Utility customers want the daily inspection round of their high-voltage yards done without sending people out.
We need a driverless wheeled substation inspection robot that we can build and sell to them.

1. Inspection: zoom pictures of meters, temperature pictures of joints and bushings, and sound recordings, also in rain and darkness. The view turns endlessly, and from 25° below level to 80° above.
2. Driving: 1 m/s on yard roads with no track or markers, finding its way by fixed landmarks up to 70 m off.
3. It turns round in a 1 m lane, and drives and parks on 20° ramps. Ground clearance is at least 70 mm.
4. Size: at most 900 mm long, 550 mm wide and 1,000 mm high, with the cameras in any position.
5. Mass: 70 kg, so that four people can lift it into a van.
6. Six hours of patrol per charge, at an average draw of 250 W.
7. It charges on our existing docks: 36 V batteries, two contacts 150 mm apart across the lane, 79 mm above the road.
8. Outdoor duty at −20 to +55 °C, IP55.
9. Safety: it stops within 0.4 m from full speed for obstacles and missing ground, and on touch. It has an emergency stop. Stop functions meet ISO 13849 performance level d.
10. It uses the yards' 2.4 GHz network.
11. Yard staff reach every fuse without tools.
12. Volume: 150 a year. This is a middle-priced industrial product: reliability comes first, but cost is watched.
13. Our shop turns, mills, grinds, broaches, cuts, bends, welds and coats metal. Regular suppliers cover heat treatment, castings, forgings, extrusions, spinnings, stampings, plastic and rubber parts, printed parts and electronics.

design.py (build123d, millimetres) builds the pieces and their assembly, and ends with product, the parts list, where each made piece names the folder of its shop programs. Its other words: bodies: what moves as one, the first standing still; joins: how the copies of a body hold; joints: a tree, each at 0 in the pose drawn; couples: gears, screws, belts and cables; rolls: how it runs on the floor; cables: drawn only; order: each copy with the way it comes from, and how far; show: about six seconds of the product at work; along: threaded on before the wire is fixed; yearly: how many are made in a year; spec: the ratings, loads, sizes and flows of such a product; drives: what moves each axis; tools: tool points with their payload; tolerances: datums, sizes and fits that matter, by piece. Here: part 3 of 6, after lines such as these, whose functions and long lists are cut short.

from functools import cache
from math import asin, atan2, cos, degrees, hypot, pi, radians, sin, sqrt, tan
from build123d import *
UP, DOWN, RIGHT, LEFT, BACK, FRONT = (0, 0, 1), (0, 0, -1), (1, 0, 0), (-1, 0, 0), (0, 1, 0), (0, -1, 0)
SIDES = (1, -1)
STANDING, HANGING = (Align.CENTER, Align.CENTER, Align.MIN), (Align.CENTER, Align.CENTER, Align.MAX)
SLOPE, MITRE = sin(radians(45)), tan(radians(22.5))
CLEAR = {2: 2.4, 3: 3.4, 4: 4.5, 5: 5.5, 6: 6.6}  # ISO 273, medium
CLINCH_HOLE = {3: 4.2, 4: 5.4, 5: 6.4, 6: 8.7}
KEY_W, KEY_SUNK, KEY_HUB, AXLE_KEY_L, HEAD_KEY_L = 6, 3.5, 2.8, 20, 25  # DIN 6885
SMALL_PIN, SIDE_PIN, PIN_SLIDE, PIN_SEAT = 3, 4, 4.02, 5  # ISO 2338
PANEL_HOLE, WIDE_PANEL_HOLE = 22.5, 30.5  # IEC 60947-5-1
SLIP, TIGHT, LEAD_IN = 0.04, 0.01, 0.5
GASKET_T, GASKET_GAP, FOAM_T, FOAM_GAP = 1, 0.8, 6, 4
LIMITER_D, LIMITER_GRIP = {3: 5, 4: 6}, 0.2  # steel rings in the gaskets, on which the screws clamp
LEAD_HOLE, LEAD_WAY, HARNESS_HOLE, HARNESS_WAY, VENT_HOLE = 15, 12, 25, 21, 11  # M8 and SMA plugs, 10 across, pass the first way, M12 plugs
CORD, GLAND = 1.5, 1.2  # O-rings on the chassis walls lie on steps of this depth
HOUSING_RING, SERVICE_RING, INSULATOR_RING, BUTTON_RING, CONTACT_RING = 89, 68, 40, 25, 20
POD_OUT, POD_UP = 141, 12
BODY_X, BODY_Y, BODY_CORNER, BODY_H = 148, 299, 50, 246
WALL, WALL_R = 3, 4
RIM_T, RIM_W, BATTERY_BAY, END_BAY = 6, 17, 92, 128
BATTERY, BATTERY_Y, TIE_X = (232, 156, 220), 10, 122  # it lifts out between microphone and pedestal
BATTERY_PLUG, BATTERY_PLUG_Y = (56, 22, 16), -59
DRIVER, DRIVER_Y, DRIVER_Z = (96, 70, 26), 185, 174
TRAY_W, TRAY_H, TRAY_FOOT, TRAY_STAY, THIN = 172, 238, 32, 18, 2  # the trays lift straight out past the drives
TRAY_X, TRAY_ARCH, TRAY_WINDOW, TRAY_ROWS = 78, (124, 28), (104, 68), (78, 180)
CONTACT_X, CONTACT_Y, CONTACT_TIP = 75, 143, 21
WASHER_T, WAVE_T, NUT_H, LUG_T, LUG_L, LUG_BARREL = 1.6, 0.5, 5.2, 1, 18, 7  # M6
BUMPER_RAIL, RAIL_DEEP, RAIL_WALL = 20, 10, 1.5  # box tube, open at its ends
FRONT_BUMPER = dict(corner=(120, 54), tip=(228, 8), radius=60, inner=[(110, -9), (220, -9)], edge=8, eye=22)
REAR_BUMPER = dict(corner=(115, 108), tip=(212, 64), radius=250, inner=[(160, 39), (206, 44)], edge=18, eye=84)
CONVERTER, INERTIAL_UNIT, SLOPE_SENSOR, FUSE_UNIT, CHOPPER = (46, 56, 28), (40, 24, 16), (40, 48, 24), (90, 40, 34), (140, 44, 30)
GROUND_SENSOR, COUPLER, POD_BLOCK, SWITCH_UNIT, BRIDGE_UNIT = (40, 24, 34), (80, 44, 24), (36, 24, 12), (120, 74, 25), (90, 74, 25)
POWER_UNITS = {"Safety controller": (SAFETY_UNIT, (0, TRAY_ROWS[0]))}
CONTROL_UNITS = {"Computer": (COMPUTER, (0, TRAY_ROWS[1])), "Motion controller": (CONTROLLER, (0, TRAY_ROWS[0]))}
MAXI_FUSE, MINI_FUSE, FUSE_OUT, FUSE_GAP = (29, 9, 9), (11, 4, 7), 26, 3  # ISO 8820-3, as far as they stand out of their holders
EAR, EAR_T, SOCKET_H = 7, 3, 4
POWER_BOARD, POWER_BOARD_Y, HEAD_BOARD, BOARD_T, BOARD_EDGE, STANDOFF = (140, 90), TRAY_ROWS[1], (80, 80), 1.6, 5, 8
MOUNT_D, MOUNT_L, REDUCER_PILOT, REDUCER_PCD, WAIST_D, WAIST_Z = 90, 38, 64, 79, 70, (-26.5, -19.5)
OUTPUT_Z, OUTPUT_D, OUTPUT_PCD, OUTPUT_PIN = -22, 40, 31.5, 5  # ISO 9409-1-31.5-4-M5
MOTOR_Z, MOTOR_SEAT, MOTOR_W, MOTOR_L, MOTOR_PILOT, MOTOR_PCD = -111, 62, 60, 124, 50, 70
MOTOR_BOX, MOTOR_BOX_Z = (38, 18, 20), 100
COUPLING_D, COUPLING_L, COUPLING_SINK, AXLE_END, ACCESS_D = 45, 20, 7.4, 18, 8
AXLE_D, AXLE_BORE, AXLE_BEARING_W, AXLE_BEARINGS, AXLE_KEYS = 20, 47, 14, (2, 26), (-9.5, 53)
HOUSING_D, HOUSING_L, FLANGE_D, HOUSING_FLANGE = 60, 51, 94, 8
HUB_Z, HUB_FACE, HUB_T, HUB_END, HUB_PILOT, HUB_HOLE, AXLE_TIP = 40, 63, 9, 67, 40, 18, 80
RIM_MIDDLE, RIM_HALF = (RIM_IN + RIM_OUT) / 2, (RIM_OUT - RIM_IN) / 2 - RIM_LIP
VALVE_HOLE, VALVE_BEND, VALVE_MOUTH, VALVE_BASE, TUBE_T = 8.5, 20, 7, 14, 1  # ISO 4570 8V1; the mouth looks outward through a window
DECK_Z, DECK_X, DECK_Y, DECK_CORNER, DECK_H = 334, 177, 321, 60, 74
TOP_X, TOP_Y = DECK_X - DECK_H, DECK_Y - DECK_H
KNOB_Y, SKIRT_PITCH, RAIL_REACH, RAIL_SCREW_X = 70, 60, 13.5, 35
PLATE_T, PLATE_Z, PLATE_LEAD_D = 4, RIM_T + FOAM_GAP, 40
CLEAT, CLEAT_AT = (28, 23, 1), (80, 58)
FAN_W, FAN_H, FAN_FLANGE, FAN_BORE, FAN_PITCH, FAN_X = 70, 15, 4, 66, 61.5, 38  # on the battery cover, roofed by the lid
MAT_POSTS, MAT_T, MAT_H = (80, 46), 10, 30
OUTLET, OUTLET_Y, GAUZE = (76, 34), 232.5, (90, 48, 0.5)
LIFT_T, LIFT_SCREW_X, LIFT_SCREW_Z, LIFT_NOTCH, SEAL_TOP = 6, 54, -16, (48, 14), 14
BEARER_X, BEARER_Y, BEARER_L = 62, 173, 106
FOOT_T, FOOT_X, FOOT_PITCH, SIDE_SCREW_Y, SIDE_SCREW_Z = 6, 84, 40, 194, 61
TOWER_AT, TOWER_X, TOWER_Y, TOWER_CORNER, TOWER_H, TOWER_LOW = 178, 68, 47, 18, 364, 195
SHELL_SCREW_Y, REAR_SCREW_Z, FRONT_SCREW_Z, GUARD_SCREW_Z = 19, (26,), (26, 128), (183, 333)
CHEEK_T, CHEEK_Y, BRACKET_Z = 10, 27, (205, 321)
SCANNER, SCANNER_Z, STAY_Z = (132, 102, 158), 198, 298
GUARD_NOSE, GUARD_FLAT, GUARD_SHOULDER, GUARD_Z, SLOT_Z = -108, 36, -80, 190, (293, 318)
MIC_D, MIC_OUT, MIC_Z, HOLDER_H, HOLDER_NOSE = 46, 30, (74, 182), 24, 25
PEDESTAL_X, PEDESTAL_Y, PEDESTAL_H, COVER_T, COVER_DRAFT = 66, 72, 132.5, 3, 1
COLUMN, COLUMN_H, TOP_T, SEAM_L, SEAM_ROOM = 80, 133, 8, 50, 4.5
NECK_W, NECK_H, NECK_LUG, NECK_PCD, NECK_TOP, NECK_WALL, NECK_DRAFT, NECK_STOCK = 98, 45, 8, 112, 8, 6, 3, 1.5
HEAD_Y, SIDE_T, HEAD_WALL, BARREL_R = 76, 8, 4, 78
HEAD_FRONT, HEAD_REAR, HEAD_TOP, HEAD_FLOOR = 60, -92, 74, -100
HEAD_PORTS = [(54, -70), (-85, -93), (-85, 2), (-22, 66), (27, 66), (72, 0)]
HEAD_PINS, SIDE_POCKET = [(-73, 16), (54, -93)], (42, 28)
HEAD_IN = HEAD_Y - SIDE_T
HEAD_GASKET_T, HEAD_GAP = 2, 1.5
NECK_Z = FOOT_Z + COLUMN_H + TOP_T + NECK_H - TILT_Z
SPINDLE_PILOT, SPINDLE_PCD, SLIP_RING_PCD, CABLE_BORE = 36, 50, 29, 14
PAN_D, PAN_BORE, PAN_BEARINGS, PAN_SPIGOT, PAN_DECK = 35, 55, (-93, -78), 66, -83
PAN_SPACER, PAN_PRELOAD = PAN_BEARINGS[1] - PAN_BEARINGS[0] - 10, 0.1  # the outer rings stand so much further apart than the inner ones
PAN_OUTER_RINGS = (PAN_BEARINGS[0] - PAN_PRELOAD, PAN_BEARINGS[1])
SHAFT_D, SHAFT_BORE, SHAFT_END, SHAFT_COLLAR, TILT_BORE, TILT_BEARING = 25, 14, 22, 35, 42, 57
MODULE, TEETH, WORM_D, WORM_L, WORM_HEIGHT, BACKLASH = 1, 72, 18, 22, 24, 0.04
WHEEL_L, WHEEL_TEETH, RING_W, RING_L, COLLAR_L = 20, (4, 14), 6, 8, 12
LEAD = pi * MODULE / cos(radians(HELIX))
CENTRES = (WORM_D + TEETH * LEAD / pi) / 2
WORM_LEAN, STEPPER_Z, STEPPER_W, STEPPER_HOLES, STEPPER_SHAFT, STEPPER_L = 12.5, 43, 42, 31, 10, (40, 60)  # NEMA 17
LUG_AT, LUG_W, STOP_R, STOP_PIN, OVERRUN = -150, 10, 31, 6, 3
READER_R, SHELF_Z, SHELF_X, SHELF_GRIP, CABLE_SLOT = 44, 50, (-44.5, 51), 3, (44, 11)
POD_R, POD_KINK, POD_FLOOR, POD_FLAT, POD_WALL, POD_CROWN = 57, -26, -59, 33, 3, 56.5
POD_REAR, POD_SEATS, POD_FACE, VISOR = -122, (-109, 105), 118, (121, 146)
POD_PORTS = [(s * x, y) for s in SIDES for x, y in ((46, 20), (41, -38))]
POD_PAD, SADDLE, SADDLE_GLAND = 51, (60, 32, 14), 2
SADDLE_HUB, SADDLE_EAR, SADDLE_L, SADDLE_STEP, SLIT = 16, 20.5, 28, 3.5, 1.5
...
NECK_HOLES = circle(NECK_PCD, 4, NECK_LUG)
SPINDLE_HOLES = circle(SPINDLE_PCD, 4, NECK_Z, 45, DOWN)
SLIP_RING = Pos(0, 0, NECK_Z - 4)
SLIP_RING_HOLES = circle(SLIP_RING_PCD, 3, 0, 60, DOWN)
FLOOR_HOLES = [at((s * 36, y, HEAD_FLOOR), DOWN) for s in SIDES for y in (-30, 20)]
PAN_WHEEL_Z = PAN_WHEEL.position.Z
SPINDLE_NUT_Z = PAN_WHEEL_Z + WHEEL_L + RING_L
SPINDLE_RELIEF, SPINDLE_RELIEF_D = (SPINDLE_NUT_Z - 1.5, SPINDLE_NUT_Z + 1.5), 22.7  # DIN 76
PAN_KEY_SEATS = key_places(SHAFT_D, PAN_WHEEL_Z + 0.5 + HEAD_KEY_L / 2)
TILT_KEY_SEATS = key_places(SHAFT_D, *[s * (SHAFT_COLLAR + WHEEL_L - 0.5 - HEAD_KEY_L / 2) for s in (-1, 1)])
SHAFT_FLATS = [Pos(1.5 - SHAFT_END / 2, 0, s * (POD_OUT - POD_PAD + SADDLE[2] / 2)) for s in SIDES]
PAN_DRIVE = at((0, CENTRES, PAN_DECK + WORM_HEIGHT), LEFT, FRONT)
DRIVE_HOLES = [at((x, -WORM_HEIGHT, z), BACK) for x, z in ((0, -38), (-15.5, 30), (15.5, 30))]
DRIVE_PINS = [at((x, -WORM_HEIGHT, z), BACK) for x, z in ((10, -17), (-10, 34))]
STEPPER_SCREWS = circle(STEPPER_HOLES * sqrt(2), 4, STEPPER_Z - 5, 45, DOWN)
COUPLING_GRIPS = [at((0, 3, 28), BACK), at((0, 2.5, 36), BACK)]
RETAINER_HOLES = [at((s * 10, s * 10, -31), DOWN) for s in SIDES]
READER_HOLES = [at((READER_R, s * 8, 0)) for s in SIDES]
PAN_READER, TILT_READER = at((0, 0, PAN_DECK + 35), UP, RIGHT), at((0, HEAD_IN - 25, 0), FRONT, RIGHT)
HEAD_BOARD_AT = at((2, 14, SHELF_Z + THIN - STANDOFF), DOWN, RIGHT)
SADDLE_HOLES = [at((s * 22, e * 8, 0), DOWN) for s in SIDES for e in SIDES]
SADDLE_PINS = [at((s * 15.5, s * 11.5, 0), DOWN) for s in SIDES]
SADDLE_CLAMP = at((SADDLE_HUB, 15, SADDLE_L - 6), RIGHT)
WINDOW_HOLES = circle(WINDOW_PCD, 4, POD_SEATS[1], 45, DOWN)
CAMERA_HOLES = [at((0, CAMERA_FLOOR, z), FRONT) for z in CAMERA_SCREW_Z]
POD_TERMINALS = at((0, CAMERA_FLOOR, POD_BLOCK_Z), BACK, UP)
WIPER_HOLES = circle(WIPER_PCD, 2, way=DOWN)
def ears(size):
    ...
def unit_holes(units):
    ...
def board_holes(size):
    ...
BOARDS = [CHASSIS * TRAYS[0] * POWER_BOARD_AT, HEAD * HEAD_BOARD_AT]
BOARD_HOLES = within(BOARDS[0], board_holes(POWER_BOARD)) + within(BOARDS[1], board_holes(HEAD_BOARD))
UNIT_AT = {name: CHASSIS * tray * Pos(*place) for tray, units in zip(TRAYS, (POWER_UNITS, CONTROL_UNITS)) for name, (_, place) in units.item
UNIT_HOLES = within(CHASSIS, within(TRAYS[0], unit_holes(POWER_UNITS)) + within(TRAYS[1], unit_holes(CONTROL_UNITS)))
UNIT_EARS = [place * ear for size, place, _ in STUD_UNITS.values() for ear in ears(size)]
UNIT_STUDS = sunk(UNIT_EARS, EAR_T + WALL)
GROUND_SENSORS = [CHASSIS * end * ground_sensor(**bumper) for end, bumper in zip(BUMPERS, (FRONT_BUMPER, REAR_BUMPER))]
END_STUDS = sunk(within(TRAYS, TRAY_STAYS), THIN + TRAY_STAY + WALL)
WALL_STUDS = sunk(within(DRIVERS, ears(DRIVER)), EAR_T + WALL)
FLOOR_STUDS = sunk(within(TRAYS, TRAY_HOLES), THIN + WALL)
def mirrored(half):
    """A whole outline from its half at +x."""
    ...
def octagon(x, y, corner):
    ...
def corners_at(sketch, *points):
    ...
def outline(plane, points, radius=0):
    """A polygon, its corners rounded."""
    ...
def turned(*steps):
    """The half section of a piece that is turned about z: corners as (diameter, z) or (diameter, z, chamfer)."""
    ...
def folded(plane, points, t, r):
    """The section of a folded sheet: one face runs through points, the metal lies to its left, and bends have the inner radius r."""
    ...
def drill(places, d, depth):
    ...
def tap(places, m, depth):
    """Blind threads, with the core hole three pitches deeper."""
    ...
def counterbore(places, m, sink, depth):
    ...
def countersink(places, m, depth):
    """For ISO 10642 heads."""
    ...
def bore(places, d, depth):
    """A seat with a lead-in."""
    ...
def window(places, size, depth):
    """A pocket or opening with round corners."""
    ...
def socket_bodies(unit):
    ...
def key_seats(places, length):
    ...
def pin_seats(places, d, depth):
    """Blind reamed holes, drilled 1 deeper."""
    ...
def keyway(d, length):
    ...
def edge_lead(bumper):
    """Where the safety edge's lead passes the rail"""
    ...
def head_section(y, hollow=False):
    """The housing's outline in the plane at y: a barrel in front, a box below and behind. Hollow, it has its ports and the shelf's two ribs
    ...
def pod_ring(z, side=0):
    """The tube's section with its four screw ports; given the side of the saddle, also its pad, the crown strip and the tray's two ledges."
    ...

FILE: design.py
def tray(units, board):
    """Stands on two feet; the leads from the bumper pass between them."""
    with BuildPart() as sheet:
        extrude(folded(Plane.YZ, [(0, TRAY_FOOT), (0, -THIN), (TRAY_H, -THIN)], THIN, THIN), TRAY_W / 2, both=True)
        fillet(sheet.edges().filter_by(Axis.Z).group_by(Axis.Y)[-1], 5)
        window(heights(TRAY_FOOT), (TRAY_ARCH[0], 2 * TRAY_ARCH[1]), TRAY_FOOT + THIN)
        window([Pos(0, y) for y in TRAY_ROWS], TRAY_WINDOW, THIN)
        drill(TRAY_HOLES + TRAY_STAYS, 5.5, THIN)
        drill(sunk(unit_holes(units), EAR_T), CLINCH_HOLE[4], THIN)
        if board:
            drill(within(Pos(0, POWER_BOARD_Y), board_holes(POWER_BOARD)), CLINCH_HOLE[3], THIN)
    return sheet.part


def make_power_tray():
    return tray(POWER_UNITS, True)


def make_control_tray():
    return tray(CONTROL_UNITS, False)


def make_contact_insulator():
    with BuildPart() as bush:
        revolve(turned((6.2, -5), (44, -5, 2), (44, -GLAND), (INSULATOR_RING, -GLAND), (INSULATOR_RING, 0), (10, 0), (10, WALL - 0.3, 0.3), (6.2, WALL - 0.3)), Axis.Z)
    return bush.part


def make_charging_contact():
    with BuildPart() as contact:
        revolve(turned((0, -9), (24, -9, 2), (24, -5 - GLAND), (CONTACT_RING, -5 - GLAND), (CONTACT_RING, -5), (6, -5), (6, CONTACT_TIP, 0.7), (0, CONTACT_TIP)), Axis.Z)  # M6
    return contact.part


def deck_rail(half, screws):
    """A length of extrusion on the outside of a wall; its slope carries the deck's skirt."""
    apex = DECK_X - BODY_X - THIN / SLOPE
    with BuildPart() as rail:
        extrude(outline(Plane.YZ, [(0, -18), (10, -18), (10, apex - 30), (20, apex - 20), (7, apex - 7), (0, apex - 7)], 0.5), half, both=True)
        drill(sunk(RAIL_HOLES, WALL), 4, 10)
        tap([at((x, RAIL_REACH, apex - RAIL_REACH), (0, 1, 1)) for x in screws[1]], screws[0], 11.5)
    return rail.part


def make_end_rail():
    return deck_rail(SKIRT_PITCH + 12, (4, (-SKIRT_PITCH, 0, SKIRT_PITCH)))


def make_side_rail():
    return deck_rail(KNOB_Y + 12, (5, (-KNOB_Y, KNOB_Y)))


def make_lift_bracket():
    """A length of extrusion under each handle, which takes the robot's weight from the chassis wall. Its notches let the handle's screws in."""
    apex, t, tip, foot = DECK_X - BODY_X - THIN / SLOPE, LIFT_T, 23.5, LIFT_SCREW_Z - 10
    section = [(0, foot + 2), (2, foot), (t, foot), (t, apex - t - t / SLOPE), (tip - t * SLOPE, apex - tip - t * SLOPE), (tip, apex - tip), (t, apex - t), (0, apex - t)]
    with BuildPart() as bracket:
        extrude(outline(Plane.YZ, section, 1), LIFT_SCREW_X + 10, both=True)
        with BuildSketch(Plane.XZ):
            with Locations([(s * HANDLE_X, LIFT_SCREW_Z) for s in SIDES]):
                SlotOverall(*LIFT_NOTCH, rotation=90)
        extrude(amount=-t - 0.5, mode=Mode.SUBTRACT)
        drill(LIFT_HOLES, CLEAR[6], t)
        drill(sunk(within(LIFT_BRACKETS[0].inverse() * HANDLES[0], HANDLE_HOLES), THIN), CLEAR[5], t)
    return bracket.part


def make_deck_bearer():
    """Stands on the upper plate and carries hood and foot plate; it fits either side."""
    top = DECK_H - THIN
    knee = TOP_X - THIN * MITRE
    with BuildPart() as bearer:
        section = [(knee + 21, top - 21), (knee, top), (BEARER_X, top), (BEARER_X, PLATE_Z + PLATE_T)]
        extrude(folded(Plane.XZ, section, WALL, WALL_R), BEARER_L / 2, both=True)
        drill([at((FOOT_X, k * FOOT_PITCH, top)) for k in (-1, 0, 1)], CLINCH_HOLE[5], WALL)
        drill(sunk([on_slope(1, s * (SIDE_SCREW_Y - BEARER_Y), SIDE_SCREW_Z) for s in SIDES], THIN), CLINCH_HOLE[4], WALL)
        drill([BEARER_LEAD], HARNESS_HOLE, WALL)
        drill(sunk([FOOT_PIN], FOOT_T + THIN), PIN_SLIDE, WALL)
    return bearer.part


def mast_cheek(side):
    inner = side * (CHEEK_X - CHEEK_T / 2)
    with BuildPart() as cheek:
        shape = [(-CHEEK_Y, 0), (CHEEK_Y, 0), (CHEEK_Y, GUARD_SCREW_Z[1] + 12), (2, GUARD_SCREW_Z[1] + 12), (2, TOWER_LOW - 15), (-CHEEK_Y, FRONT_SCREW_Z[1] + 12)]
        extrude(outline(Plane.YZ.offset(inner), shape, 2), side * CHEEK_T)
        tap(sunk(MAST_HOLES, FOOT_T), 5, 12)
        drill(sunk(REAR_SHELL_HOLES + FRONT_SHELL_HOLES + GUARD_HOLES + sunk(within(ANTENNA_BOXES, BOX_HOLES), 3), THIN), 4, CHEEK_T)
        drill(CHEEK_LEADS, LEAD_HOLE, CHEEK_T)
        window([at((inner, 0, z), (-side, 0, 0), BACK) for z in (42, 120)], (18, 44), CHEEK_T)
        countersink(BRACKET_HOLES, 5, CHEEK_T)
    return cheek.part


def make_right_cheek():
    return mast_cheek(1)


def make_left_cheek():
    return mast_cheek(-1)


def make_scanner_bracket():
    x = CHEEK_X - CHEEK_T / 2
    with BuildPart() as bracket:
        extrude(folded(Plane.XY.offset(BRACKET_Z[0]), [(-x, CHEEK_Y), (-x, -2), (x, -2), (x, CHEEK_Y)], WALL, WALL_R), BRACKET_Z[1] - BRACKET_Z[0])
        drill(sunk(BRACKET_HOLES, CHEEK_T), CLINCH_HOLE[5], WALL)
        drill(SCANNER_HOLES, 6, WALL)
        drill([STAY], CLEAR[4], WALL)
        window([at((0, 1, STAY_Z - 46), BACK, RIGHT)], (46, 66), WALL)
    return bracket.part

def make_column():
    with BuildPart() as column:
        with BuildSketch():
            Rectangle(COLUMN, COLUMN)
            Rectangle(COLUMN - 2 * WALL, COLUMN - 2 * WALL, mode=Mode.SUBTRACT)
        extrude(amount=COLUMN_H)
        drill(COLUMN_LEADS, HARNESS_HOLE, WALL)
        drill(sunk(within(HEAD_COUPLER, ears(COUPLER)), EAR_T), 4, WALL)
    return column.part


# ---------------------------------------------------------------- made pieces inside the head

def make_pan_spindle():
    foot, top = SLIP_RING.position.Z, SPINDLE_NUT_Z + 9
    low, high = SPINDLE_RELIEF
    with BuildPart() as spindle:
        revolve(turned((22.5, foot, 0.3), (SPINDLE_PILOT - SLIP, foot, LEAD_IN), (SPINDLE_PILOT - SLIP, NECK_Z), (62, NECK_Z, LEAD_IN), (62, NECK_Z + 8, LEAD_IN),
                       (40, NECK_Z + 8), (40, PAN_BEARINGS[0], 1), (PAN_D, PAN_BEARINGS[0]), (PAN_D, PAN_WHEEL_Z - 0.5, LEAD_IN), (SHAFT_D - SLIP, PAN_WHEEL_Z - 0.5),
                       (SHAFT_D - SLIP, low), (SPINDLE_RELIEF_D, low), (SPINDLE_RELIEF_D, high), (SHAFT_D, high), (SHAFT_D, top, 1),
                       (CABLE_BORE, top, 1), (CABLE_BORE, foot + 32), (22.5, foot + 32)), Axis.Z)  # M25 x 1.5 at the top
        drill(SPINDLE_HOLES, 5, 8)
        tap(within(SLIP_RING, SLIP_RING_HOLES), 3, 6)
        key_seats(PAN_KEY_SEATS, HEAD_KEY_L)
    return spindle.part


def make_pan_spacer():
    with BuildPart() as spacer:
        revolve(turned((PAN_D + 0.2, 0), (40, 0), (40, PAN_SPACER), (PAN_D + 0.2, PAN_SPACER)), Axis.Z)
    return spacer.part


def make_pan_outer_spacer():
    """Against it the locknut draws the two bearings back to back. The spacers are matched to each pair for a preload of 500 N."""
    inner, outer, high = PAN_BORE - 5, PAN_BORE - 0.3, PAN_SPACER + PAN_PRELOAD
    with BuildPart() as spacer:
        revolve(turned((inner, 0), (outer, 0), (outer, high), (inner, high)), Axis.Z)
    return spacer.part


def make_pan_housing():
    """Holds the pan bearings and carries the pan worm and the read head."""
    floor, mouth = HEAD_FLOOR + HEAD_WALL, at((0, 0, HEAD_FLOOR - 3), DOWN)
    with BuildPart() as housing:
        extrude(outline(Plane.XY.offset(floor), [(-41.5, -40), (48.5, -40), (48.5, 66), (-41.5, 66)], 5), PAN_DECK - floor)
        revolve(turned((0, HEAD_FLOOR - 3), (PAN_SPIGOT, HEAD_FLOOR - 3), (PAN_SPIGOT, floor), (PAN_BORE + 7, floor), (PAN_BORE + 7, PAN_WHEEL_Z + 3), (0, PAN_WHEEL_Z + 3)), Axis.Z)
        bore([mouth], PAN_BORE - TIGHT, PAN_WHEEL_Z - mouth.position.Z)
        drill([mouth], PAN_BORE - 5, PAN_WHEEL_Z + 3 - mouth.position.Z)
        drill([at((0, 0, PAN_OUTER_RINGS[0] - 0.1))], PAN_BORE + 3, 2.15)  # DIN 472
        drill(sunk(FLOOR_HOLES, HEAD_WALL), 5, PAN_DECK - floor)
        drill(within(PAN_DRIVE, DRIVE_HOLES), 4, PAN_DECK - floor)
        pin_seats(within(PAN_DRIVE, DRIVE_PINS), SMALL_PIN, PIN_SEAT)
        tap(sunk(within(PAN_READER, READER_HOLES), 35), 3, 6)
    return housing.part


def make_tilt_shaft():
    shoulder, end = POD_OUT - POD_R, POD_OUT - POD_PAD + SADDLE_L
    half = [(SHAFT_BORE, end), (SHAFT_END - SLIP, end, 1), (SHAFT_END - SLIP, shoulder), (SHAFT_D, shoulder, LEAD_IN), (SHAFT_D, SHAFT_COLLAR), (30, SHAFT_COLLAR)]
    with BuildPart() as shaft:
        revolve(turned(*half, *[(d, -z, *edge) for d, z, *edge in reversed(half)]), Axis.Z)
        key_seats(TILT_KEY_SEATS, HEAD_KEY_L)
        with BuildSketch(Plane.YZ):
            SlotOverall(*CABLE_SLOT, rotation=90)
        extrude(amount=SHAFT_D, mode=Mode.SUBTRACT)
        with Locations(SHAFT_FLATS):
            Box(5, SHAFT_END, 8, align=(Align.MAX, Align.CENTER, Align.CENTER), mode=Mode.SUBTRACT)
    return shaft.part


def worm_blank():
    tip = WORM_D + 2 * MODULE
    return make_round((0, -31), (8, -31, LEAD_IN), (8, -24), (12, -24), (12, -WORM_L / 2), (tip, -WORM_L / 2), (tip, WORM_L / 2), (8.5, WORM_L / 2),
                      (8.5, 16), (6, 16), (6, 32, LEAD_IN), (0, 32))


def make_worm():
    """Single start, right-handed, to GB/T 10085; hardened, polished and greased. It locks itself."""
    tip, root, flank = WORM_D / 2 + MODULE, WORM_D / 2 - 1.25 * MODULE, tan(radians(20))
    with BuildPart() as worm:
        add(worm_blank())
        gap = [(r, LEAD / 4 + (r - WORM_D / 2) * flank) for r in (root, tip + 0.5)]
        section = outline(Plane.XZ, gap + [(r, -z) for r, z in reversed(gap)])
        groove = sweep(section, Edge.make_helix(LEAD, LEAD, WORM_D / 2), is_frenet=True, mode=Mode.PRIVATE)
        for k in range(-4, 4):
            add(Pos(0, 0, k * LEAD) * groove, mode=Mode.SUBTRACT)
    return worm.part


def wheel_flank(z, side):
    """Radius and angle of root, middle and tip of the flank that the worm generates, z above the wheel's middle plane."""
    pitch, slope, rise = CENTRES - WORM_D / 2, tan(radians(20)), LEAD / (2 * pi)
    root = sqrt((WORM_D / 2 + 1.45 * MODULE)**2 - z**2)
    tip = max(sqrt((WORM_D / 2 - 0.9 * MODULE)**2 - z**2), WORM_D / 2 - 1.1 * MODULE)
    for reach in (root, (root + tip) / 2, tip):
        r, x = hypot(reach, z), CENTRES - reach
        along = rise * atan2(z, reach) + side * (LEAD / 4 + BACKLASH / 2 - (r - WORM_D / 2) * slope)
        contact = (pitch - x) / (rise * z / r**2 + side * slope * reach / r)
        yield hypot(x, contact), degrees(atan2(contact, x) - (contact - along) / pitch)


def make_worm_wheel():
    """Throated, so that it bears on the worm along lines: 140 MPa at 8 N m. One tooth stands on +x."""
    low, high = WHEEL_TEETH
    middle, step = (low + high) / 2, 360 / TEETH
    with BuildPart() as wheel:
        for z in [(high - low) * k / 4 for k in range(-2, 3)]:
            with BuildSketch(Plane.XY.offset(middle + z)):
                with BuildLine():
                    flanks = [[polar(r, (k + 0.5) * step + turn) for r, turn in wheel_flank(z, s)][::s] for k in range(TEETH) for s in (-1, 1)]
                    for flank, following in zip(flanks, flanks[1:] + flanks[:1]):
                        ThreePointArc(*flank)
                        Line(flank[2], following[0])
                make_face()
        loft()
        revolve(turned((0, 0), (40, 0, LEAD_IN), (40, WHEEL_L, LEAD_IN), (0, WHEEL_L)), Axis.Z)
        bore([at((0, 0, 0), DOWN), at((0, 0, WHEEL_L))], SHAFT_D + 0.03, WHEEL_L)
        keyway(SHAFT_D, WHEEL_L)
    return wheel.part


def make_worm_bracket():
    """z is the worm's axis; the worm goes in through the larger bearing seat. Two dowels in its foot fix the centre distance."""
    floor = Plane.XZ.offset(WORM_HEIGHT)
    with BuildPart() as bracket:
        with BuildSketch(floor) as base:
            Polygon(*mirrored([(4.5, -43), (4.5, -31), (13.5, -31), (13.5, 15), (STEPPER_W / 2, 25), (STEPPER_W / 2, STEPPER_Z)]), align=None)
            fillet(corners_at(base, *mirrored([(4.5, -31), (13.5, 15)])), 7)
        extrude(amount=-5)
        for half, z, thick in ((13.5, -31, 9), (10.5, 15, 8), (STEPPER_W / 2, STEPPER_Z - 5, 5)):
            with Locations((0, -WORM_HEIGHT, z)):
                Box(2 * half, WORM_HEIGHT + half, thick, align=(Align.CENTER, Align.MIN, Align.MIN))
        bore([at((0, 0, -31), DOWN)], 22 - TIGHT, 9)
        drill([at((0, 0, 15), DOWN)], 15 - TIGHT, 6.15)
        drill([at((0, 0, 15), DOWN)], 12.5, 8)
        bore([at((0, 0, STEPPER_Z))], 22, 5)
        drill(STEPPER_SCREWS, CLEAR[3], 5)
        drill(sunk(DRIVE_HOLES, -5), CLEAR[4], 5)
        drill(sunk(DRIVE_PINS, -5), SMALL_PIN, 5)
        drill(RETAINER_HOLES, 3, 9)
    return bracket.part


def make_bearing_retainer():
    with BuildPart() as retainer:
        with BuildSketch(Plane.XY.offset(-31)):
            RectangleRounded(27, 27, 2)
            Circle(9, mode=Mode.SUBTRACT)
        extrude(amount=-1.5)
        drill(behind(RETAINER_HOLES, 0), CLEAR[3], 1.5)
    return retainer.part


def make_stop_collar():
    with BuildPart() as collar:
        with BuildSketch() as plan:
            Circle(20)
            Rectangle(STOP_R + 3, LUG_W, -LUG_AT, (Align.MIN, Align.CENTER))
            fillet(plan.vertices().sort_by_distance((0, 0, 0))[:2], 6.5)
        extrude(amount=COLLAR_L)
        bore([at((0, 0, COLLAR_L))], SHAFT_D + 0.03, COLLAR_L)
        keyway(SHAFT_D, COLLAR_L)
    return collar.part


def make_board_shelf():
    """Slides into the shell's grooves and is pinched between the two gaskets; the cut corner clears the tilt drive."""
    (rear, front), half = SHELF_X, HEAD_IN - HEAD_GAP
    with BuildPart() as shelf:
        plan = [(rear + 20, -half), (front, -half), (front, half), (rear, half), (rear, 12 - half), (rear + 20, 12 - half)]
        extrude(outline(Plane.XY.offset(SHELF_Z), plan, 1), THIN)
        drill(sunk(within(HEAD_BOARD_AT, board_holes(HEAD_BOARD)), STANDOFF - THIN), CLINCH_HOLE[3], THIN)
    return shelf.part


def make_head_gasket():
    """EPDM of 50 Shore A: thick and soft, so that it also seals along the floor, where the pan housing leaves no room for a screw."""
    with BuildPart() as gasket:
        extrude(head_section(HEAD_GASKET_T / 2, hollow=True), HEAD_GASKET_T)
        drill([at((x, HEAD_GASKET_T / 2, z), BACK) for x, z in HEAD_PORTS], LIMITER_D[4] - LIMITER_GRIP, HEAD_GASKET_T)
        drill([at((x, HEAD_GASKET_T / 2, z), BACK) for x, z in HEAD_PINS], SIDE_PIN + 0.5, HEAD_GASKET_T)
    return gasket.part


def make_pod_gasket():
    with BuildPart() as gasket:
        extrude(pod_ring(0), GASKET_T)
        drill([at((x, y, GASKET_T)) for x, y in POD_PORTS], LIMITER_D[3] - LIMITER_GRIP, GASKET_T)
    return gasket.part


def make_saddle():
    """The set screw clocks it on the shaft's flat; the slit hub takes up the play and carries the torque, 25 N m at 4 kN in its screw."""
    long, wide, thick = SADDLE
    with BuildPart() as saddle:
        with BuildSketch() as plan:
            Polygon(*mirrored([(long / 2, -wide / 2), (long / 2, SADDLE_EAR)]), align=None)
            fillet(plan.vertices(), 2)
        extrude(amount=thick)
        extrude(outline(Plane.XY, mirrored([(SADDLE_HUB, -wide / 2), (SADDLE_HUB, SADDLE_EAR)]), 1), SADDLE_L)
        with Locations((0, wide / 2)):
            Box(long, SADDLE_EAR, SADDLE_STEP, align=(Align.CENTER, Align.MIN, Align.MIN), mode=Mode.SUBTRACT)  # clears the tube's slanted wall
        bore([at((0, 0, SADDLE_L))], SHAFT_END, SADDLE_L)
        Cone(SHAFT_END / 2 + SADDLE_GLAND, SHAFT_END / 2, SADDLE_GLAND, align=STANDING, mode=Mode.SUBTRACT)  # three-cornered gland for a 1.5 cord
        drill(SADDLE_HOLES, 4, thick)
        pin_seats(SADDLE_PINS, SMALL_PIN, PIN_SEAT)
        drill([at((long / 2, 0, thick / 2), RIGHT)], 6, long / 2)
        drill([SADDLE_CLAMP], CLEAR[5], SADDLE_HUB)
        drill([SADDLE_CLAMP], 5, 2 * SADDLE_HUB)
        with Locations((0, 0, thick)):
            Box(long, SADDLE_EAR, SLIT, align=(Align.CENTER, Align.MIN, Align.MIN), mode=Mode.SUBTRACT)
            Box(SLIT, SADDLE_EAR, SADDLE_L, align=(Align.CENTER, Align.MIN, Align.MIN), mode=Mode.SUBTRACT)
    return saddle.part


def make_window_ring():
    seat = POD_SEATS[1]
    with BuildPart() as ring:
        revolve(turned((WINDOW_D - 2, seat - 3), (91, seat - 3), (91, seat), (WINDOW_SEAT - 0.3, seat), (WINDOW_SEAT - 0.3, WINDOW_Z + 2.8, 0.3),
                       (WINDOW_SEAT - 2.8, WINDOW_Z + 2.8), (WINDOW_SEAT - 2.8, WINDOW_Z), (WINDOW_D - 2, WINDOW_Z)), Axis.Z)
        drill(behind(WINDOW_HOLES, 0), CLEAR[3], 3)
    return ring.part


def make_camera_tray():
    """Hangs on the window ring's two lower screws, so that cap and camera slide out as one cassette."""
    front, floor = POD_SEATS[1] - 3, CAMERA_FLOOR - THIN
    with BuildPart() as sheet:
        extrude(folded(Plane.YZ, [(-23, front), (floor, front), (floor, POD_BLOCK_Z - 33)], THIN, THIN), 35, both=True)
        drill([at((0, 0, front))], WINDOW_D - 6, THIN)
        drill(behind(sunk(WINDOW_HOLES, -3), 0), CLEAR[3], THIN)
        drill(behind(CAMERA_HOLES, 0), CLEAR[4], THIN)
        drill(sunk(within(POD_TERMINALS, ears(POD_BLOCK)), EAR_T), CLINCH_HOLE[4], THIN)
    return sheet.part


def make_wiper_arm():
    """A leaf spring with a D hole. Free, its first bend is ARM_FREE degrees deeper: it presses the middle of the blade with 0.8 N."""
    (high, low), tip = ARM_Z, sum(WIPER_BLADE) / 2 + 5
    with BuildPart() as arm:
        extrude(folded(Plane.XZ, [(0, high), (8, high), (18, low), (tip, low)], ARM_T, 4 * ARM_T), ARM_W / 2, both=True)
        with BuildSketch(Plane.XY.offset(high)):
            Circle(4.5)
        extrude(amount=ARM_T)
        with BuildSketch(Plane.XY.offset(high)):
            Circle(1.6)
            with Locations((-2.2, 0)):
                Rectangle(2, 4, mode=Mode.SUBTRACT)
        extrude(amount=ARM_T, mode=Mode.SUBTRACT)
    return arm.part


def bare_board(size):
    with BuildPart() as board:
        with BuildSketch():
            Rectangle(*size)
        extrude(amount=BOARD_T)
        drill(behind(board_holes(size), 0), 3.2, BOARD_T)
    return board.part


def make_power_board():
    return bare_board(POWER_BOARD)


def make_head_board():
    return bare_board(HEAD_BOARD)


# ---------------------------------------------------------------- standard parts and bought units

@cache
def make_screw(standard, m, length):
    head = {"ISO4762": [(1.5 * m + 1, 0), (1.5 * m + 1, m, 0.3), (0, m)],
            "ISO7380": [(min(1.9 * m, 10.5), 0), (min(1.9 * m, 10.5), 0.15 * m), (m, 0.55 * m), (0, 0.55 * m)],
            "ISO10642": [(2.24 * m, 0), (0, 0)], "ISO4026": [(0, 0)], "ISO4017": [(0, 0)]}[standard]
    neck = -0.62 * m if standard == "ISO10642" else 0
    with BuildPart() as screw:
        revolve(turned((0, -length), (m, -length, 0.1 * m), (m, neck), *head), Axis.Z)
        with BuildSketch(Plane.XY.offset(head[-1][1])):
            RegularPolygon(5 if standard == "ISO4017" else 0.3 * m, 6, major_radius=False)
        if standard == "ISO4017":
            extrude(amount=4)
        else:
            extrude(amount=-0.35 * m, mode=Mode.SUBTRACT)
    return screw.part


def make_round(*steps):
    with BuildPart() as part:
        revolve(turned(*steps), Axis.Z)
    return part.part


def make_slab(size, radius):
    with BuildPart() as slab:
        with BuildSketch():
            RectangleRounded(*size[:2], radius)
        extrude(amount=size[2])
    return slab.part


def make_ring(inner, outer, high):
    return make_round((inner, 0), (outer, 0), (outer, high), (inner, high))


def make_outer_ring(shield, inner, outer, wide):
    """A bearing's outer ring with its balls and seals."""
    return make_round((shield, 0.5), (inner, 0.5), (inner, 0), (outer, 0, 0.3), (outer, wide, 0.3), (inner, wide), (inner, wide - 0.5), (shield, wide - 0.5))


def make_lip_seal(shaft, outer):
    """DIN 3760, its back toward +z."""
    return make_round((shaft, 1.5), (shaft + 3, 1.5), (shaft + 5, 5), (outer - 3, 5), (outer - 3, 0), (outer, 0, 0.5), (outer, 7), (shaft + 2, 7), (shaft, 3))


def make_nut(m, flats, high):
    with BuildPart() as nut:
        with BuildSketch():
            RegularPolygon(flats / 2, 6, major_radius=False)
            Circle(m / 2, mode=Mode.SUBTRACT)
        extrude(amount=high)
    return nut.part


def make_locknut():
    """DIN 981, KM5."""
    with BuildPart() as nut:
        revolve(turned((25, 0), (38, 0), (38, 7, 2), (25, 7)), Axis.Z)
        with PolarLocations(19, 4):
            Box(4, 5, 14, mode=Mode.SUBTRACT)
    return nut.part


def make_clinch_nut(m):
    body, high = {4: (7.9, 2), 5: (8.7, 2), 6: (11, 4)}[m]
    return make_round((m, -0.9), (CLINCH_HOLE[m], -0.9), (CLINCH_HOLE[m], 0), (body, 0), (body, high), (m, high))


def make_insert(m):
    return make_round((m, -8), (m + 1, -8), (m + 1, 0), (m, 0))


def make_spacer(m, flats, long, stud):
    with BuildPart() as spacer:
        with BuildSketch():
            RegularPolygon(flats / 2, 6, major_radius=False)
        extrude(amount=long)
        Cylinder(m / 2, stud, align=HANGING)
        drill([at((0, 0, long))], m, 12)
    return spacer.part


def make_key(length):
    with BuildPart() as key:
        with BuildSketch():
            SlotOverall(length, KEY_W)
        extrude(amount=KEY_W)
    return key.part


def make_pin(d, length):
    return make_round((0, 0), (d, 0, 0.3), (d, length, 0.3), (0, length))


def make_dome_nut():
    """DIN 1587, M3."""
    with BuildPart() as nut:
        add(make_nut(3, 5.5, 2.4))
        revolve(turned((3, 2.4), (5.2, 2.4), (5.2, 6), (0, 6), (0, 3.6), (3, 3.6)), Axis.Z)
        fillet(nut.edges().sort_by(Axis.Z)[-1], 2.5)
    return nut.part


def make_fan():
    """Its frame is sealed on the cover and stands above any water there. The blades aren't drawn"""
    with BuildPart() as fan:
        with BuildSketch():
            RectangleRounded(FAN_W, FAN_W, 4)
        extrude(amount=FAN_FLANGE)
        Cylinder(FAN_W / 2 - 0.5, FAN_H, align=STANDING)
        Hole(FAN_BORE / 2)
        Cylinder(14, FAN_H - 5, align=STANDING)
        for turn in (45, 135):
            Box(FAN_BORE + 1, 3, FAN_FLANGE, (0, 0, turn), STANDING)
        drill(behind(FAN_HOLES, 0), CLEAR[4], FAN_FLANGE)
        socket_bodies("Inlet fan")
    return fan.part


def make_filter_mat():
    """A strip that stands on edge round four studs; the lid presses on it."""
    with BuildPart() as mat:
        with BuildSketch():
            for r, mode in ((2 + MAT_T, Mode.ADD), (2, Mode.SUBTRACT)):
                RectangleRounded(2 * (MAT_POSTS[0] + r), 2 * (MAT_POSTS[1] + r), r, mode=mode)
        extrude(amount=MAT_H)
    return mat.part


def make_thumb_screw():
    """DIN 464, M4 x 12."""
    return make_round((0, -12), (4, -12, 0.4), (4, 0), (8, 0), (8, 6), (16, 6, LEAD_IN), (16, 9.5, LEAD_IN), (0, 9.5))


def make_ring_lug():
    with BuildPart() as lug:
        with BuildSketch():
            Circle(6)
            Rectangle(LUG_L, LUG_BARREL - 1, align=(Align.MIN, Align.CENTER))
            Circle(3.2, mode=Mode.SUBTRACT)
        extrude(amount=LUG_T)
        with Locations(LUG_MOUTH):
            Cylinder(LUG_BARREL / 2 - 0.2, 8, align=HANGING)
    return lug.part


def make_desiccant():
    with BuildPart() as sachet:
        Box(56, 44, 8, align=STANDING)
        fillet(sachet.edges(), 2)
    return sachet.part


def make_circlip(groove, thick):
    with BuildPart() as clip:
        revolve(turned((groove - 8, 0), (groove, 0), (groove, thick), (groove - 8, thick)), Axis.Z, 325)
    return clip.part


def make_o_ring(inner, cord):
    with BuildPart() as ring:
        Torus((inner + cord) / 2, cord / 2)
    return ring.part


def make_grommet(wall, hole, way):
    return make_round((way, -wall - 1.5), (hole + 2, -wall - 1.5), (hole + 2, -wall), (hole, -wall), (hole, 0), (hole + 4, 0), (hole + 4, 2.5, 1), (way, 2.5))


def make_limiter(m, high):
    return make_ring(m + 0.2, LIMITER_D[m], high)


def make_deck_seal(end):
    """A raised grommet with a way for each cable. It is folded round the finished leads; its slits are drawn shut"""
    d, own = PLATE_LEAD_D, Plane(end * PLATE_LEAD)
    with BuildPart() as seal:
        revolve(turned((d - 4, -PLATE_T - 2), (d + 6, -PLATE_T - 2), (d + 6, -PLATE_T), (d, -PLATE_T), (d, 0), (d + 6, 0), (d + 6, 2), (d, 3), (d - 1, SEAL_TOP),
                       (0, SEAL_TOP), (0, SEAL_TOP - 4), (d - 4, SEAL_TOP - 4)), Axis.Z)
        for run in CABLES:
            line = [own.to_local_coords(Vector(p)) for _, p, _ in run["through"]]
            for a, b in zip(line, line[1:]):
                if a.Z < SEAL_TOP < b.Z and Vector(a.X, a.Y).length < d / 2:
                    drill([at((a.X, a.Y, SEAL_TOP))], run["d"], 4)
    return seal.part


def make_blanking_cap(hole):
    return make_round((0, 0), (hole - 3, 0), (hole - 3, -7), (hole - 1, -7), (hole + 1, -THIN - 0.1), (hole, -THIN - 0.1), (hole, 0), (hole + 5, 0), (hole + 5, 2, 1), (0, 2))


def make_tyre_valve():
    """The tube's stem, bent through a right angle."""
    with BuildPart() as valve:
        with BuildSketch():
            Circle(3.25)
        revolve(axis=Axis((VALVE_BEND, 0, 0), FRONT), revolution_arc=90)
        Cylinder(VALVE_BASE / 2, TUBE_T, align=STANDING)
        with Locations(at((VALVE_BEND, 0, -VALVE_BEND), RIGHT)):
            Cylinder(3.85, VALVE_MOUTH, align=STANDING)
    return valve.part


def make_reducer():
    """Right-angle planetary, size 64, with flange output."""
    face = -WALL - MOUNT_L
    with BuildPart() as case:
        revolve(turned((0, MOTOR_Z + 31), (68, MOTOR_Z + 31), (68, face - 4), (86, face - 4), (86, face), (REDUCER_PILOT - SLIP, face),
                       (REDUCER_PILOT - SLIP, face + 10, LEAD_IN), (0, face + 10)), Axis.Z)
        with BuildSketch(MOTOR):
            RectangleRounded(62, 62, 5)
        extrude(amount=-MOTOR_SEAT - 31)
        drill([at((0, 0, face + 10))], OUTPUT_D + 0.2, 47)
        drill([at((0, 0, face + 10))], 12.2, face + 10 - MOTOR_Z)
        drill([MOTOR], MOTOR_PILOT, 4)
        drill([MOTOR], 37, 22)
        drill([MOTOR], 20.2, MOTOR_SEAT + 8)
        drill(sunk([MOTOR * CLAMP_SCREW], -30), 9, 30)
        drill(within(MOTOR, MOTOR_HOLES), 5, 12)
        drill(sunk(REDUCER_HOLES, -4), CLEAR[4], 4)
    return case.part


def make_reducer_output():
    with BuildPart() as output:
        revolve(turned((0, MOTOR_Z + 10.3), (12, MOTOR_Z + 10.3), (12, -77.8), (OUTPUT_D - SLIP, -77.8), (OUTPUT_D - SLIP, OUTPUT_Z, LEAD_IN), (20, OUTPUT_Z), (20, OUTPUT_Z - 4), (0, OUTPUT_Z - 4)), Axis.Z)
        drill(OUTPUT_HOLES, 5, 8)
        drill(OUTPUT_DOWEL, OUTPUT_PIN, PIN_SEAT)
    return output.part


def make_reducer_input():
    """The input shaft, with the slit collar that grips the motor's."""
    with BuildPart() as shaft:
        revolve(turned((0, -MOTOR_SEAT - 7.8), (20, -MOTOR_SEAT - 7.8), (20, -16), (32, -16), (32, -4), (14, -4), (14, -32), (0, -32)), Axis.Z)
        Box(20, 1.5, 24, align=(Align.MIN, Align.CENTER, Align.MAX), mode=Mode.SUBTRACT)
        counterbore(sunk([CLAMP_SCREW], -15), 4, 15, 18)
        drill([CLAMP_SCREW], 4, 20)
    return shaft.part


def make_wheel_motor():
    """Flange, stator, brake and encoder cap; its two sockets are angled toward the flange."""
    with BuildPart() as motor:
        with BuildSketch():
            RectangleRounded(MOTOR_W, MOTOR_W, 4)
        extrude(amount=MOTOR_L)
        for turn in range(0, 360, 90):
            with Locations(Rot(0, 0, turn) * Pos(MOTOR_W / 2, MOTOR_W / 2, 7)):
                Box(21, 21, MOTOR_L, align=STANDING, mode=Mode.SUBTRACT)
        Cylinder((MOTOR_PILOT - SLIP) / 2, 3, align=HANGING)
        drill([at((0, 0, -3), DOWN)], 14.2, MOTOR_L - 15)
        drill(behind(MOTOR_HOLES, 0), CLEAR[5], 7)
        with Locations((0, -(MOTOR_W + MOTOR_BOX[1]) / 2, MOTOR_BOX_Z)):
            Box(*MOTOR_BOX, align=STANDING)
        socket_bodies("Wheel motor")
    return motor.part


def make_unit(name, size, fins=0, plain=14):
    """An electronics box on a plate with two ears; its fins leave one end plain."""
    wide, high, deep = size
    with BuildPart() as unit:
        with BuildSketch():
            RectangleRounded(wide + 2 * EAR + 12, high, 3)
        extrude(amount=EAR_T)
        with BuildSketch():
            RectangleRounded(wide, high, 2)
        extrude(amount=deep)
        if fins:
            with Locations((plain, 0, deep)), GridLocations(0, (high - 4) / fins, 1, fins):
                Box(wide, (high - 4) / fins - 2, 10, mode=Mode.SUBTRACT)
        drill(ears(size), CLEAR[4], EAR_T)
        socket_bodies(name)
    return unit.part


def make_fuse_unit(name, fuses):
    """Its blade fuses stand in a row on the upper flank."""
    x = FUSE_GAP - FUSE_UNIT[0] / 2
    with BuildPart() as unit:
        add(make_unit(name, FUSE_UNIT))
        for long, thick, high in fuses:
            with Locations((x, FUSE_UNIT[1] / 2, FUSE_OUT)):
                Box(long, high, thick, align=(Align.MIN, Align.MIN, Align.CENTER))
            x += long + FUSE_GAP
    return unit.part


def make_battery():
    """With its plug block and two lifting straps."""
    with BuildPart() as battery:
        Box(*BATTERY, align=STANDING)
        fillet(battery.edges(), 4)
        with Locations((0, BATTERY_PLUG_Y, BATTERY[2])):
            Box(*BATTERY_PLUG, align=STANDING)
        with Locations([(0, s * 40, BATTERY[2]) for s in SIDES]):
            Box(110, 12, 26, align=STANDING)
            Box(100, 12, 22, align=STANDING, mode=Mode.SUBTRACT)
        socket_bodies("Battery")
    return battery.part


def make_beam_coupling():
    with BuildPart() as coupling:
        revolve(turned((6, 24), (16, 24), (16, 40), (5, 40), (5, 32.5), (6, 32.5)), Axis.Z)
        drill(sunk(COUPLING_GRIPS, -6), 3, 7)
    return coupling.part


def make_stepper(name, length):
    with BuildPart() as motor:
        extrude(outline(Plane.XY, octagon(STEPPER_W / 2, STEPPER_W / 2, 3.5)), length)
        Cylinder((22 - SLIP) / 2, 2, align=HANGING)
        drill([at((0, 0, -2), DOWN)], 5.1, length - 1.9)
        drill(circle(STEPPER_HOLES * sqrt(2), 4, 0, 45, DOWN), 3, 4.5)
        socket_bodies(name)
    return motor.part


def make_encoder_ring():
    """The magnetic track on a keyed hub."""
    with BuildPart() as ring:
        revolve(turned((SHAFT_D + 0.03, 0), (44, 0), (44, RING_W), (36, RING_W), (36, RING_L), (SHAFT_D + 0.03, RING_L)), Axis.Z)
        keyway(SHAFT_D, RING_L)
    return ring.part


def make_read_head():
    with BuildPart() as reader:
        extrude(outline(Plane.XY, [(18, -12), (READER_R + 4, -12), (READER_R + 4, 12), (18, 12)]), 6)
        Hole(22.5)
        drill(behind(READER_HOLES, 0), CLEAR[3], 6)
        socket_bodies("Encoder read head")
    return reader.part


def make_slip_ring():
    with BuildPart() as capsule:
        revolve(turned((0, -2), (35, -2), (35, 0), (22, 0), (22, 26), (8, 26), (8, 22), (12, 22), (12, 4), (0, 4)), Axis.Z)
        drill(behind(SLIP_RING_HOLES, 0), CLEAR[3], 2)
    return capsule.part


def make_camera(name, wide, rear, lens):
    with BuildPart() as camera:
        with BuildSketch(Plane.XY.offset(rear)):
            RectangleRounded(wide, wide, 4)
            Rectangle(30, -CAMERA_FLOOR, align=(Align.CENTER, Align.MAX))
        extrude(amount=72 - rear)
        revolve(turned((0, 72), (lens, 72), (lens, WINDOW_Z - 3, 1), (lens - 6, WINDOW_Z - 3), (lens - 10, WINDOW_Z - 6), (0, WINDOW_Z - 6)), Axis.Z)
        drill(CAMERA_HOLES, 4, 8)
        socket_bodies(name)
    return camera.part


def make_wiper_motor():
    """From the face of its flange, whose two screws take the torque."""
    nose, bush = POD_FACE - POD_SEATS[1] + 3, WIPER_BUSH - 0.1
    with BuildPart() as motor:
        revolve(turned((0, -37), (12, -37), (12, -7), (7, -7), (7, 0), (bush, 0), (bush, nose, 0.3), (0, nose)), Axis.Z)
        with BuildSketch():
            SlotCenterToCenter(WIPER_PCD, 7)
        extrude(amount=-WIPER_FLANGE)
        drill(heights(nose), 3.1, nose + 7.1)
        drill(behind(WIPER_HOLES, 0), CLEAR[3], WIPER_FLANGE)
    return motor.part


def make_wiper_shaft():
    """It ends in a collar and an M3 stud with a flat."""
    seat = ARM_Z[0]
    with BuildPart() as shaft:
        revolve(turned((0, -20), (3 - SLIP, -20), (3 - SLIP, 3.2), (4.8, 3.2), (4.8, seat), (3, seat), (3, seat + 3.5, 0.3), (0, seat + 3.5)), Axis.Z)
        with Locations((-2.1, 0, seat)):
            Box(2, 3, 4, align=STANDING, mode=Mode.SUBTRACT)
    return shaft.part


def make_wiper_blade():
    """A rubber on a steel spine, with a clip for the arm at its middle. Its lip is drawn as far into the glass as it is bent over."""
    root, tip = WIPER_BLADE
    with BuildPart() as blade:
        extrude(outline(Plane.YZ.offset(root), mirrored([(0.3, -0.5), (0.6, 2.5), (2, 3), (2, 4.5)])), tip - root)
        with Locations(((root + tip) / 2, 0, ARM_Z[1] + ARM_T / 2)):
            Box(8, ARM_W + 2, 3)
            Box(8, ARM_W, ARM_T, mode=Mode.SUBTRACT)
    return blade.part


# ---------------------------------------------------------------- where the copies of each piece stand

PLACES = {
    # Chassis
    "Chassis pan": [CHASSIS],
    "Right wall": [CHASSIS],
    "Left wall": [CHASSIS],
    "Cross member": CROSS_MEMBERS,
    "Battery tray": [CHASSIS * Pos(0, BATTERY_Y, WALL)],
    "Chassis frame": [DECK],
    "Stud": within(CHASSIS, WALL_STUDS + FLOOR_STUDS + END_STUDS),
    "Stud nut": within(CHASSIS, within(DRIVERS, ears(DRIVER)) + within(TRAYS, TRAY_HOLES)),
    "Drain plug": within(CHASSIS, DRAINS),
    "End rail": within(CHASSIS, END_RAILS),
    "Side rail": within(CHASSIS, SIDE_RAILS),
    "Rail screw, thread lock": within(CHASSIS, within(END_RAILS + SIDE_RAILS, RAIL_HOLES)),
    # Bumpers
    "Front bumper": [CHASSIS * BUMPERS[0]],
    "Rear bumper": [CHASSIS * BUMPERS[1]],
    "Front bumper rail": [CHASSIS * BUMPERS[0]],
    "Rear bumper rail": [CHASSIS * BUMPERS[1]],
    "Front safety edge": [CHASSIS * BUMPERS[0]],
    "Rear safety edge": [CHASSIS * BUMPERS[1]],
    "Bumper nut": behind(within(CHASSIS, within(BUMPERS, BUMPER_HOLES)), 2 * WALL),
    "Bumper screw": within(CHASSIS, within(BUMPERS, BUMPER_HOLES)),
    "Wall grommet": within(CHASSIS, EDGE_LEADS),

    "Rail grommet": behind([CHASSIS * place * edge_lead(bumper) for place, bumper in zip(BUMPERS, (FRONT_BUMPER, REAR_BUMPER))], RAIL_DEEP),
    "Ground sensor": GROUND_SENSORS,
    "Sensor stud": sunk(within(GROUND_SENSORS, ears(GROUND_SENSOR)), EAR_T + WALL),
    "Sensor nut": within(GROUND_SENSORS, ears(GROUND_SENSOR)),
    # Wheel drives
    "Reducer": REDUCERS,
    "Reducer output": WHEELS,
    "Reducer input": MOTORS,
    "Clamp screw": within(MOTORS, CLAMP_SCREW),
    "Access plug": ACCESS_HOLES,
    "Wheel motor": MOTORS,
    "Wheel motor rotor": sunk(MOTORS, 30),
    "Motor screw": sunk(within(MOTORS, MOTOR_HOLES), -7),
    "Reducer mount": MOUNTS,
    "Reducer screw": sunk(within(REDUCERS, REDUCER_HOLES[3:] + REDUCER_HOLES[:1]), -4),
    "Coupling": WHEELS,
    "Coupling dowel": sunk(within(WHEELS, OUTPUT_DOWEL), PIN_SEAT),
    "Coupling screw, thread lock": sunk(within(WHEELS, OUTPUT_HOLES), COUPLING_SINK - COUPLING_L),
    "Axle housing": AXLES,
    "Housing screw, thread lock": sunk(within(AXLES, HOUSING_HOLES), -HOUSING_FLANGE),
    "Housing O-ring": sunk(AXLES, -GLAND / 2),
    "Stub axle": WHEELS,
    "Axle bearing inner": within(AXLES, heights(*AXLE_BEARINGS)),
    "Axle bearing outer": within(AXLES, heights(*AXLE_BEARINGS)),
    "Axle circlip": sunk(AXLES, -HUB_Z - 0.15),
    "Axle seal": sunk(AXLES, 8 - HOUSING_L),
    "Axle key": within(WHEELS, AXLE_KEY_SEATS),
    "Hub": WHEELS,
    "Axle washer": sunk(WHEELS, -HUB_END),
    "Axle nut, thread lock": sunk(WHEELS, -HUB_END - 3),
    "Rim": WHEELS,
    "Hub cap": WHEELS,
    "Tyre": sunk(WHEELS, -RIM_MIDDLE),
    "Inner tube": sunk(WHEELS, -RIM_MIDDLE),
    "Tyre valve": within(WHEELS, VALVE),
    "Wheel bolt, thread lock": within(WHEELS, LUG_HOLES),
    # Supply and control
    "Battery": [CHASSIS * Pos(0, BATTERY_Y, WALL + THIN)],
    "Floor nut": within(CHASSIS, TIE_HOLES),
    "Tie rod": behind(within(CHASSIS, TIE_HOLES), 237),
    "Battery bar": [CHASSIS * Pos(0, 0, BATTERY_TOP)],
    "Tie nut": behind(within(CHASSIS, TIE_HOLES), BATTERY_TOP + THIN),
    "Motor driver": within(CHASSIS, DRIVERS),
    "Power tray": [CHASSIS * TRAYS[0]],
    "Control tray": [CHASSIS * TRAYS[1]],
    "Tray stay": sunk(within(CHASSIS, END_STUDS), -WALL),
    "Tray screw, thread lock": within(CHASSIS, within(TRAYS, TRAY_STAYS)),
    "Converter 24 V": [STUD_UNITS["Converter 24 V"][1]],
    "Converter 12 V": [STUD_UNITS["Converter 12 V"][1]],
    "Contactor": [STUD_UNITS["Contactor"][1]],
    "Brake chopper": [STUD_UNITS["Brake chopper"][1]],
    "Safety controller": [UNIT_AT["Safety controller"]],
    "Slope sensor": [STUD_UNITS["Slope sensor"][1]],
    "Main fuse": [STUD_UNITS["Main fuse"][1]],
    "Distribution block": [STUD_UNITS["Distribution block"][1]],
    "Computer": [UNIT_AT["Computer"]],
    "Motion controller": [UNIT_AT["Motion controller"]],
    "Ethernet switch": [STUD_UNITS["Ethernet switch"][1]],
    "Wireless bridge": [STUD_UNITS["Wireless bridge"][1]],
    "Unit nut": behind(UNIT_HOLES, EAR_T + THIN),
    "Unit screw": UNIT_HOLES,
    "Unit stud": UNIT_STUDS,
    "Unit lock nut": UNIT_EARS,
    "Power board": [BOARDS[0]],
    "Head board": [BOARDS[1]],
    "Standoff": sunk(BOARD_HOLES, STANDOFF),
    "Board screw": sunk(BOARD_HOLES, -BOARD_T),
    "Inertial unit": [STUD_UNITS["Inertial unit"][1]],
    "Contact insulator": within(CHASSIS, CONTACTS),
    "Charging contact": within(CHASSIS, CONTACTS),
    "Insulator O-ring": sunk(within(CHASSIS, CONTACTS), GLAND / 2),
    "Contact O-ring": sunk(within(CHASSIS, CONTACTS), 5 + GLAND / 2),
    "Contact washer": sunk(within(CHASSIS, CONTACTS), -WALL),
    "Contact wave washer": sunk(CONTACT_NUTS, WAVE_T),
    "Contact nut": CONTACT_NUTS,
    "Ring lug": LUGS,
    "Lug nut": sunk(LUGS, -LUG_T),
    "Bond stud": sunk([CROSS_MEMBERS[0] * BOND], WALL),
    "Stop button": [CHASSIS * STOP_BUTTON],
    "Key switch": [CHASSIS * KEY_SWITCH],
    "Service box": [CHASSIS * SERVICE],
    "Button O-ring": sunk(within(CHASSIS, [STOP_BUTTON, KEY_SWITCH]), -GLAND / 2),
    "Service O-ring": sunk([CHASSIS * SERVICE], -GLAND / 2),
    "Service screw": behind(within(CHASSIS * SERVICE, SERVICE_HOLES), WALL),
    "Panel nut": behind(within(CHASSIS, [STOP_BUTTON, KEY_SWITCH]), WALL) + behind([TOWER * STATUS_LAMP], THIN) + behind(within(PEDESTAL, SONARS), COVER_T),
    # Deck
    "Bay gasket": [DECK * Pos(0, 0, RIM_T)],
    "Bay limiter": sunk(within(ENDS, PLATE_HOLES) + within(DECK, COVER_HOLES), -RIM_T),
    "Upper plate": ENDS,
    "Deck bearer": within(ENDS, BEARERS),
    "Battery cover": [COVER],
    "Cover stud": within(COVER, COVER_STUDS),
    "Thumb screw": sunk(within(COVER, COVER_HOLES), -THIN),
    "Front deck grommet": [ENDS[0] * PLATE_LEAD],
    "Rear deck grommet": [ENDS[1] * PLATE_LEAD],
    "Inlet fan": within(COVER, FANS),
    "Fan nut": sunk(within(COVER, within(FANS, FAN_HOLES)), -FAN_FLANGE),
    "Filter mat": sunk([COVER], -THIN),
    "Outlet cowl": within(ENDS, OUTLET_AT),
    "Cowl screw, thread lock": within(ENDS, within(OUTLET_AT, COWL_HOLES)),
    "Outlet gauze": sunk(within(ENDS, OUTLET_AT), PLATE_T + GAUZE[2]),
    "Bulkhead cleat": within(ENDS, CLEATS),
    "Cleat screw, thread lock": sunk(within(ENDS, within(CLEATS, CLEAT_HOLES)), -CLEAT[2]),
    "Plate screw, thread lock": sunk(within(ENDS, PLATE_HOLES), -PLATE_Z - PLATE_T),
    "Plate dowel": behind(within(ENDS, PLATE_PINS), 0),
    "Bearer nut": behind(within(ENDS, FOOT_HOLES), FOOT_T + THIN + WALL),
    "Lip nut": behind(within(ENDS, SIDE_HOLES), THIN + WALL),
    "Front hood": [ENDS[0]],
    "Rear hood": [ENDS[1]],
    "Lid": [DECK],
    "Small lid cap": within(DECK, LID_CAPS[PANEL_HOLE]),
    "Large lid cap": within(DECK, LID_CAPS[WIDE_PANEL_HOLE]),
    "Hood screw, thread lock": within(ENDS, SKIRT_HOLES + SIDE_HOLES),
    "Handle": within(ENDS, HANDLES),
    "Handle screw, thread lock": behind(within(ENDS, within(HANDLES, HANDLE_HOLES)), THIN + LIFT_T),
    "Lift bracket": within(ENDS, LIFT_BRACKETS),
    "Lift nut": behind(LIFT_SCREWS, LIFT_T + WALL),
    "Lift screw, thread lock": LIFT_SCREWS,
    "Star knob": within(DECK, KNOBS),
    "Tower foot": [ENDS[0]],
    "Pedestal foot": [ENDS[1]],
    "Foot screw": within(ENDS, FOOT_HOLES),
    "Foot dowel": sunk(within(ENDS, FOOT_PINS), 12),
    "Deck box": [ENDS[0]],
    "Deck box nut": behind(within(ENDS[0], DECK_BOX_HOLES), THIN),
    "Deck box screw, thread lock": sunk(within(ENDS[0], DECK_BOX_HOLES), -7),
    # Tower
    "Right cheek": [TOWER],
    "Left cheek": [TOWER],
    "Scanner bracket": [TOWER],
    "Mast screw": within(TOWER, MAST_HOLES + BRACKET_HOLES),
    "Bracket nut": behind(within(TOWER, BRACKET_HOLES), CHEEK_T + WALL),
    "Laser scanner": [TOWER],
    "Scanner screw": within(TOWER, SCANNER_HOLES),
    "Shell stay": [TOWER * STAY],
    "Rear shell": [TOWER],
    "Front shell": [TOWER],
    "Guard skirt": [TOWER],
    "Guard crown": [TOWER],
    "Guard cap": [TOWER * Pos(0, 0, TOWER_H)],
    "Guard brim": within(TOWER, heights(SLOT_Z[0] - THIN, SLOT_Z[1])),
    "Shell screw, thread lock": within(TOWER, REAR_SHELL_HOLES + FRONT_SHELL_HOLES + sunk(GUARD_HOLES, -THIN) + sunk([STAY], 1 - TOWER_Y)),
    "Status lamp": [TOWER * STATUS_LAMP],
    "Antenna box": within(TOWER, ANTENNA_BOXES),
    "Box screw, thread lock": within(TOWER, within(ANTENNA_BOXES, BOX_HOLES)),
    "Antenna socket": ANTENNAS,
    "Antenna nut": ANTENNAS,
    "Antenna": ANTENNAS,
    "Microphone holder": within(TOWER, HOLDERS),
    "Microphone": [TOWER * HOLDERS[0] * Pos(0, MIC_OUT, 0)],
    "Shell grommet": [TOWER * SHELL_LEAD, ENDS[0] * DECK_BOX_LEAD],
    "Cheek grommet": within(TOWER, CHEEK_LEADS),
    "Harness grommet": [ENDS[0] * BEARERS[0] * BEARER_LEAD, *within(PEDESTAL, COLUMN_LEADS)],
    "Holder nut": behind(within(TOWER, within(HOLDERS, HOLDER_HOLES)), 7 + THIN),
    "Holder screw, thread lock": within(TOWER, within(HOLDERS, HOLDER_HOLES)),
    # Pedestal
    "Column": [PEDESTAL],
    "Pedestal top": [PEDESTAL * Pos(0, 0, COLUMN_H)],
    "Front cover": [PEDESTAL],
    "Rear cover": [PEDESTAL],
    "Cover insert": within(PEDESTAL, COVER_POSTS),
    "Cover stay": within(PEDESTAL, COVER_POSTS),
    "Cover screw": sunk(within(PEDESTAL, COVER_SEATS), -COVER_T),
    "Ultrasonic sensor": within(PEDESTAL, SONARS),
    "Head coupler": [PEDESTAL * HEAD_COUPLER],
    "Coupler screw": within(PEDESTAL * HEAD_COUPLER, ears(COUPLER)),
    "Neck": [NECK],
    "Neck screw": within(NECK, NECK_HOLES),
    "Neck nut": behind(within(NECK, NECK_HOLES), NECK_LUG + TOP_T),
    # Pan axis
    "Pan spindle": [SPINDLE],
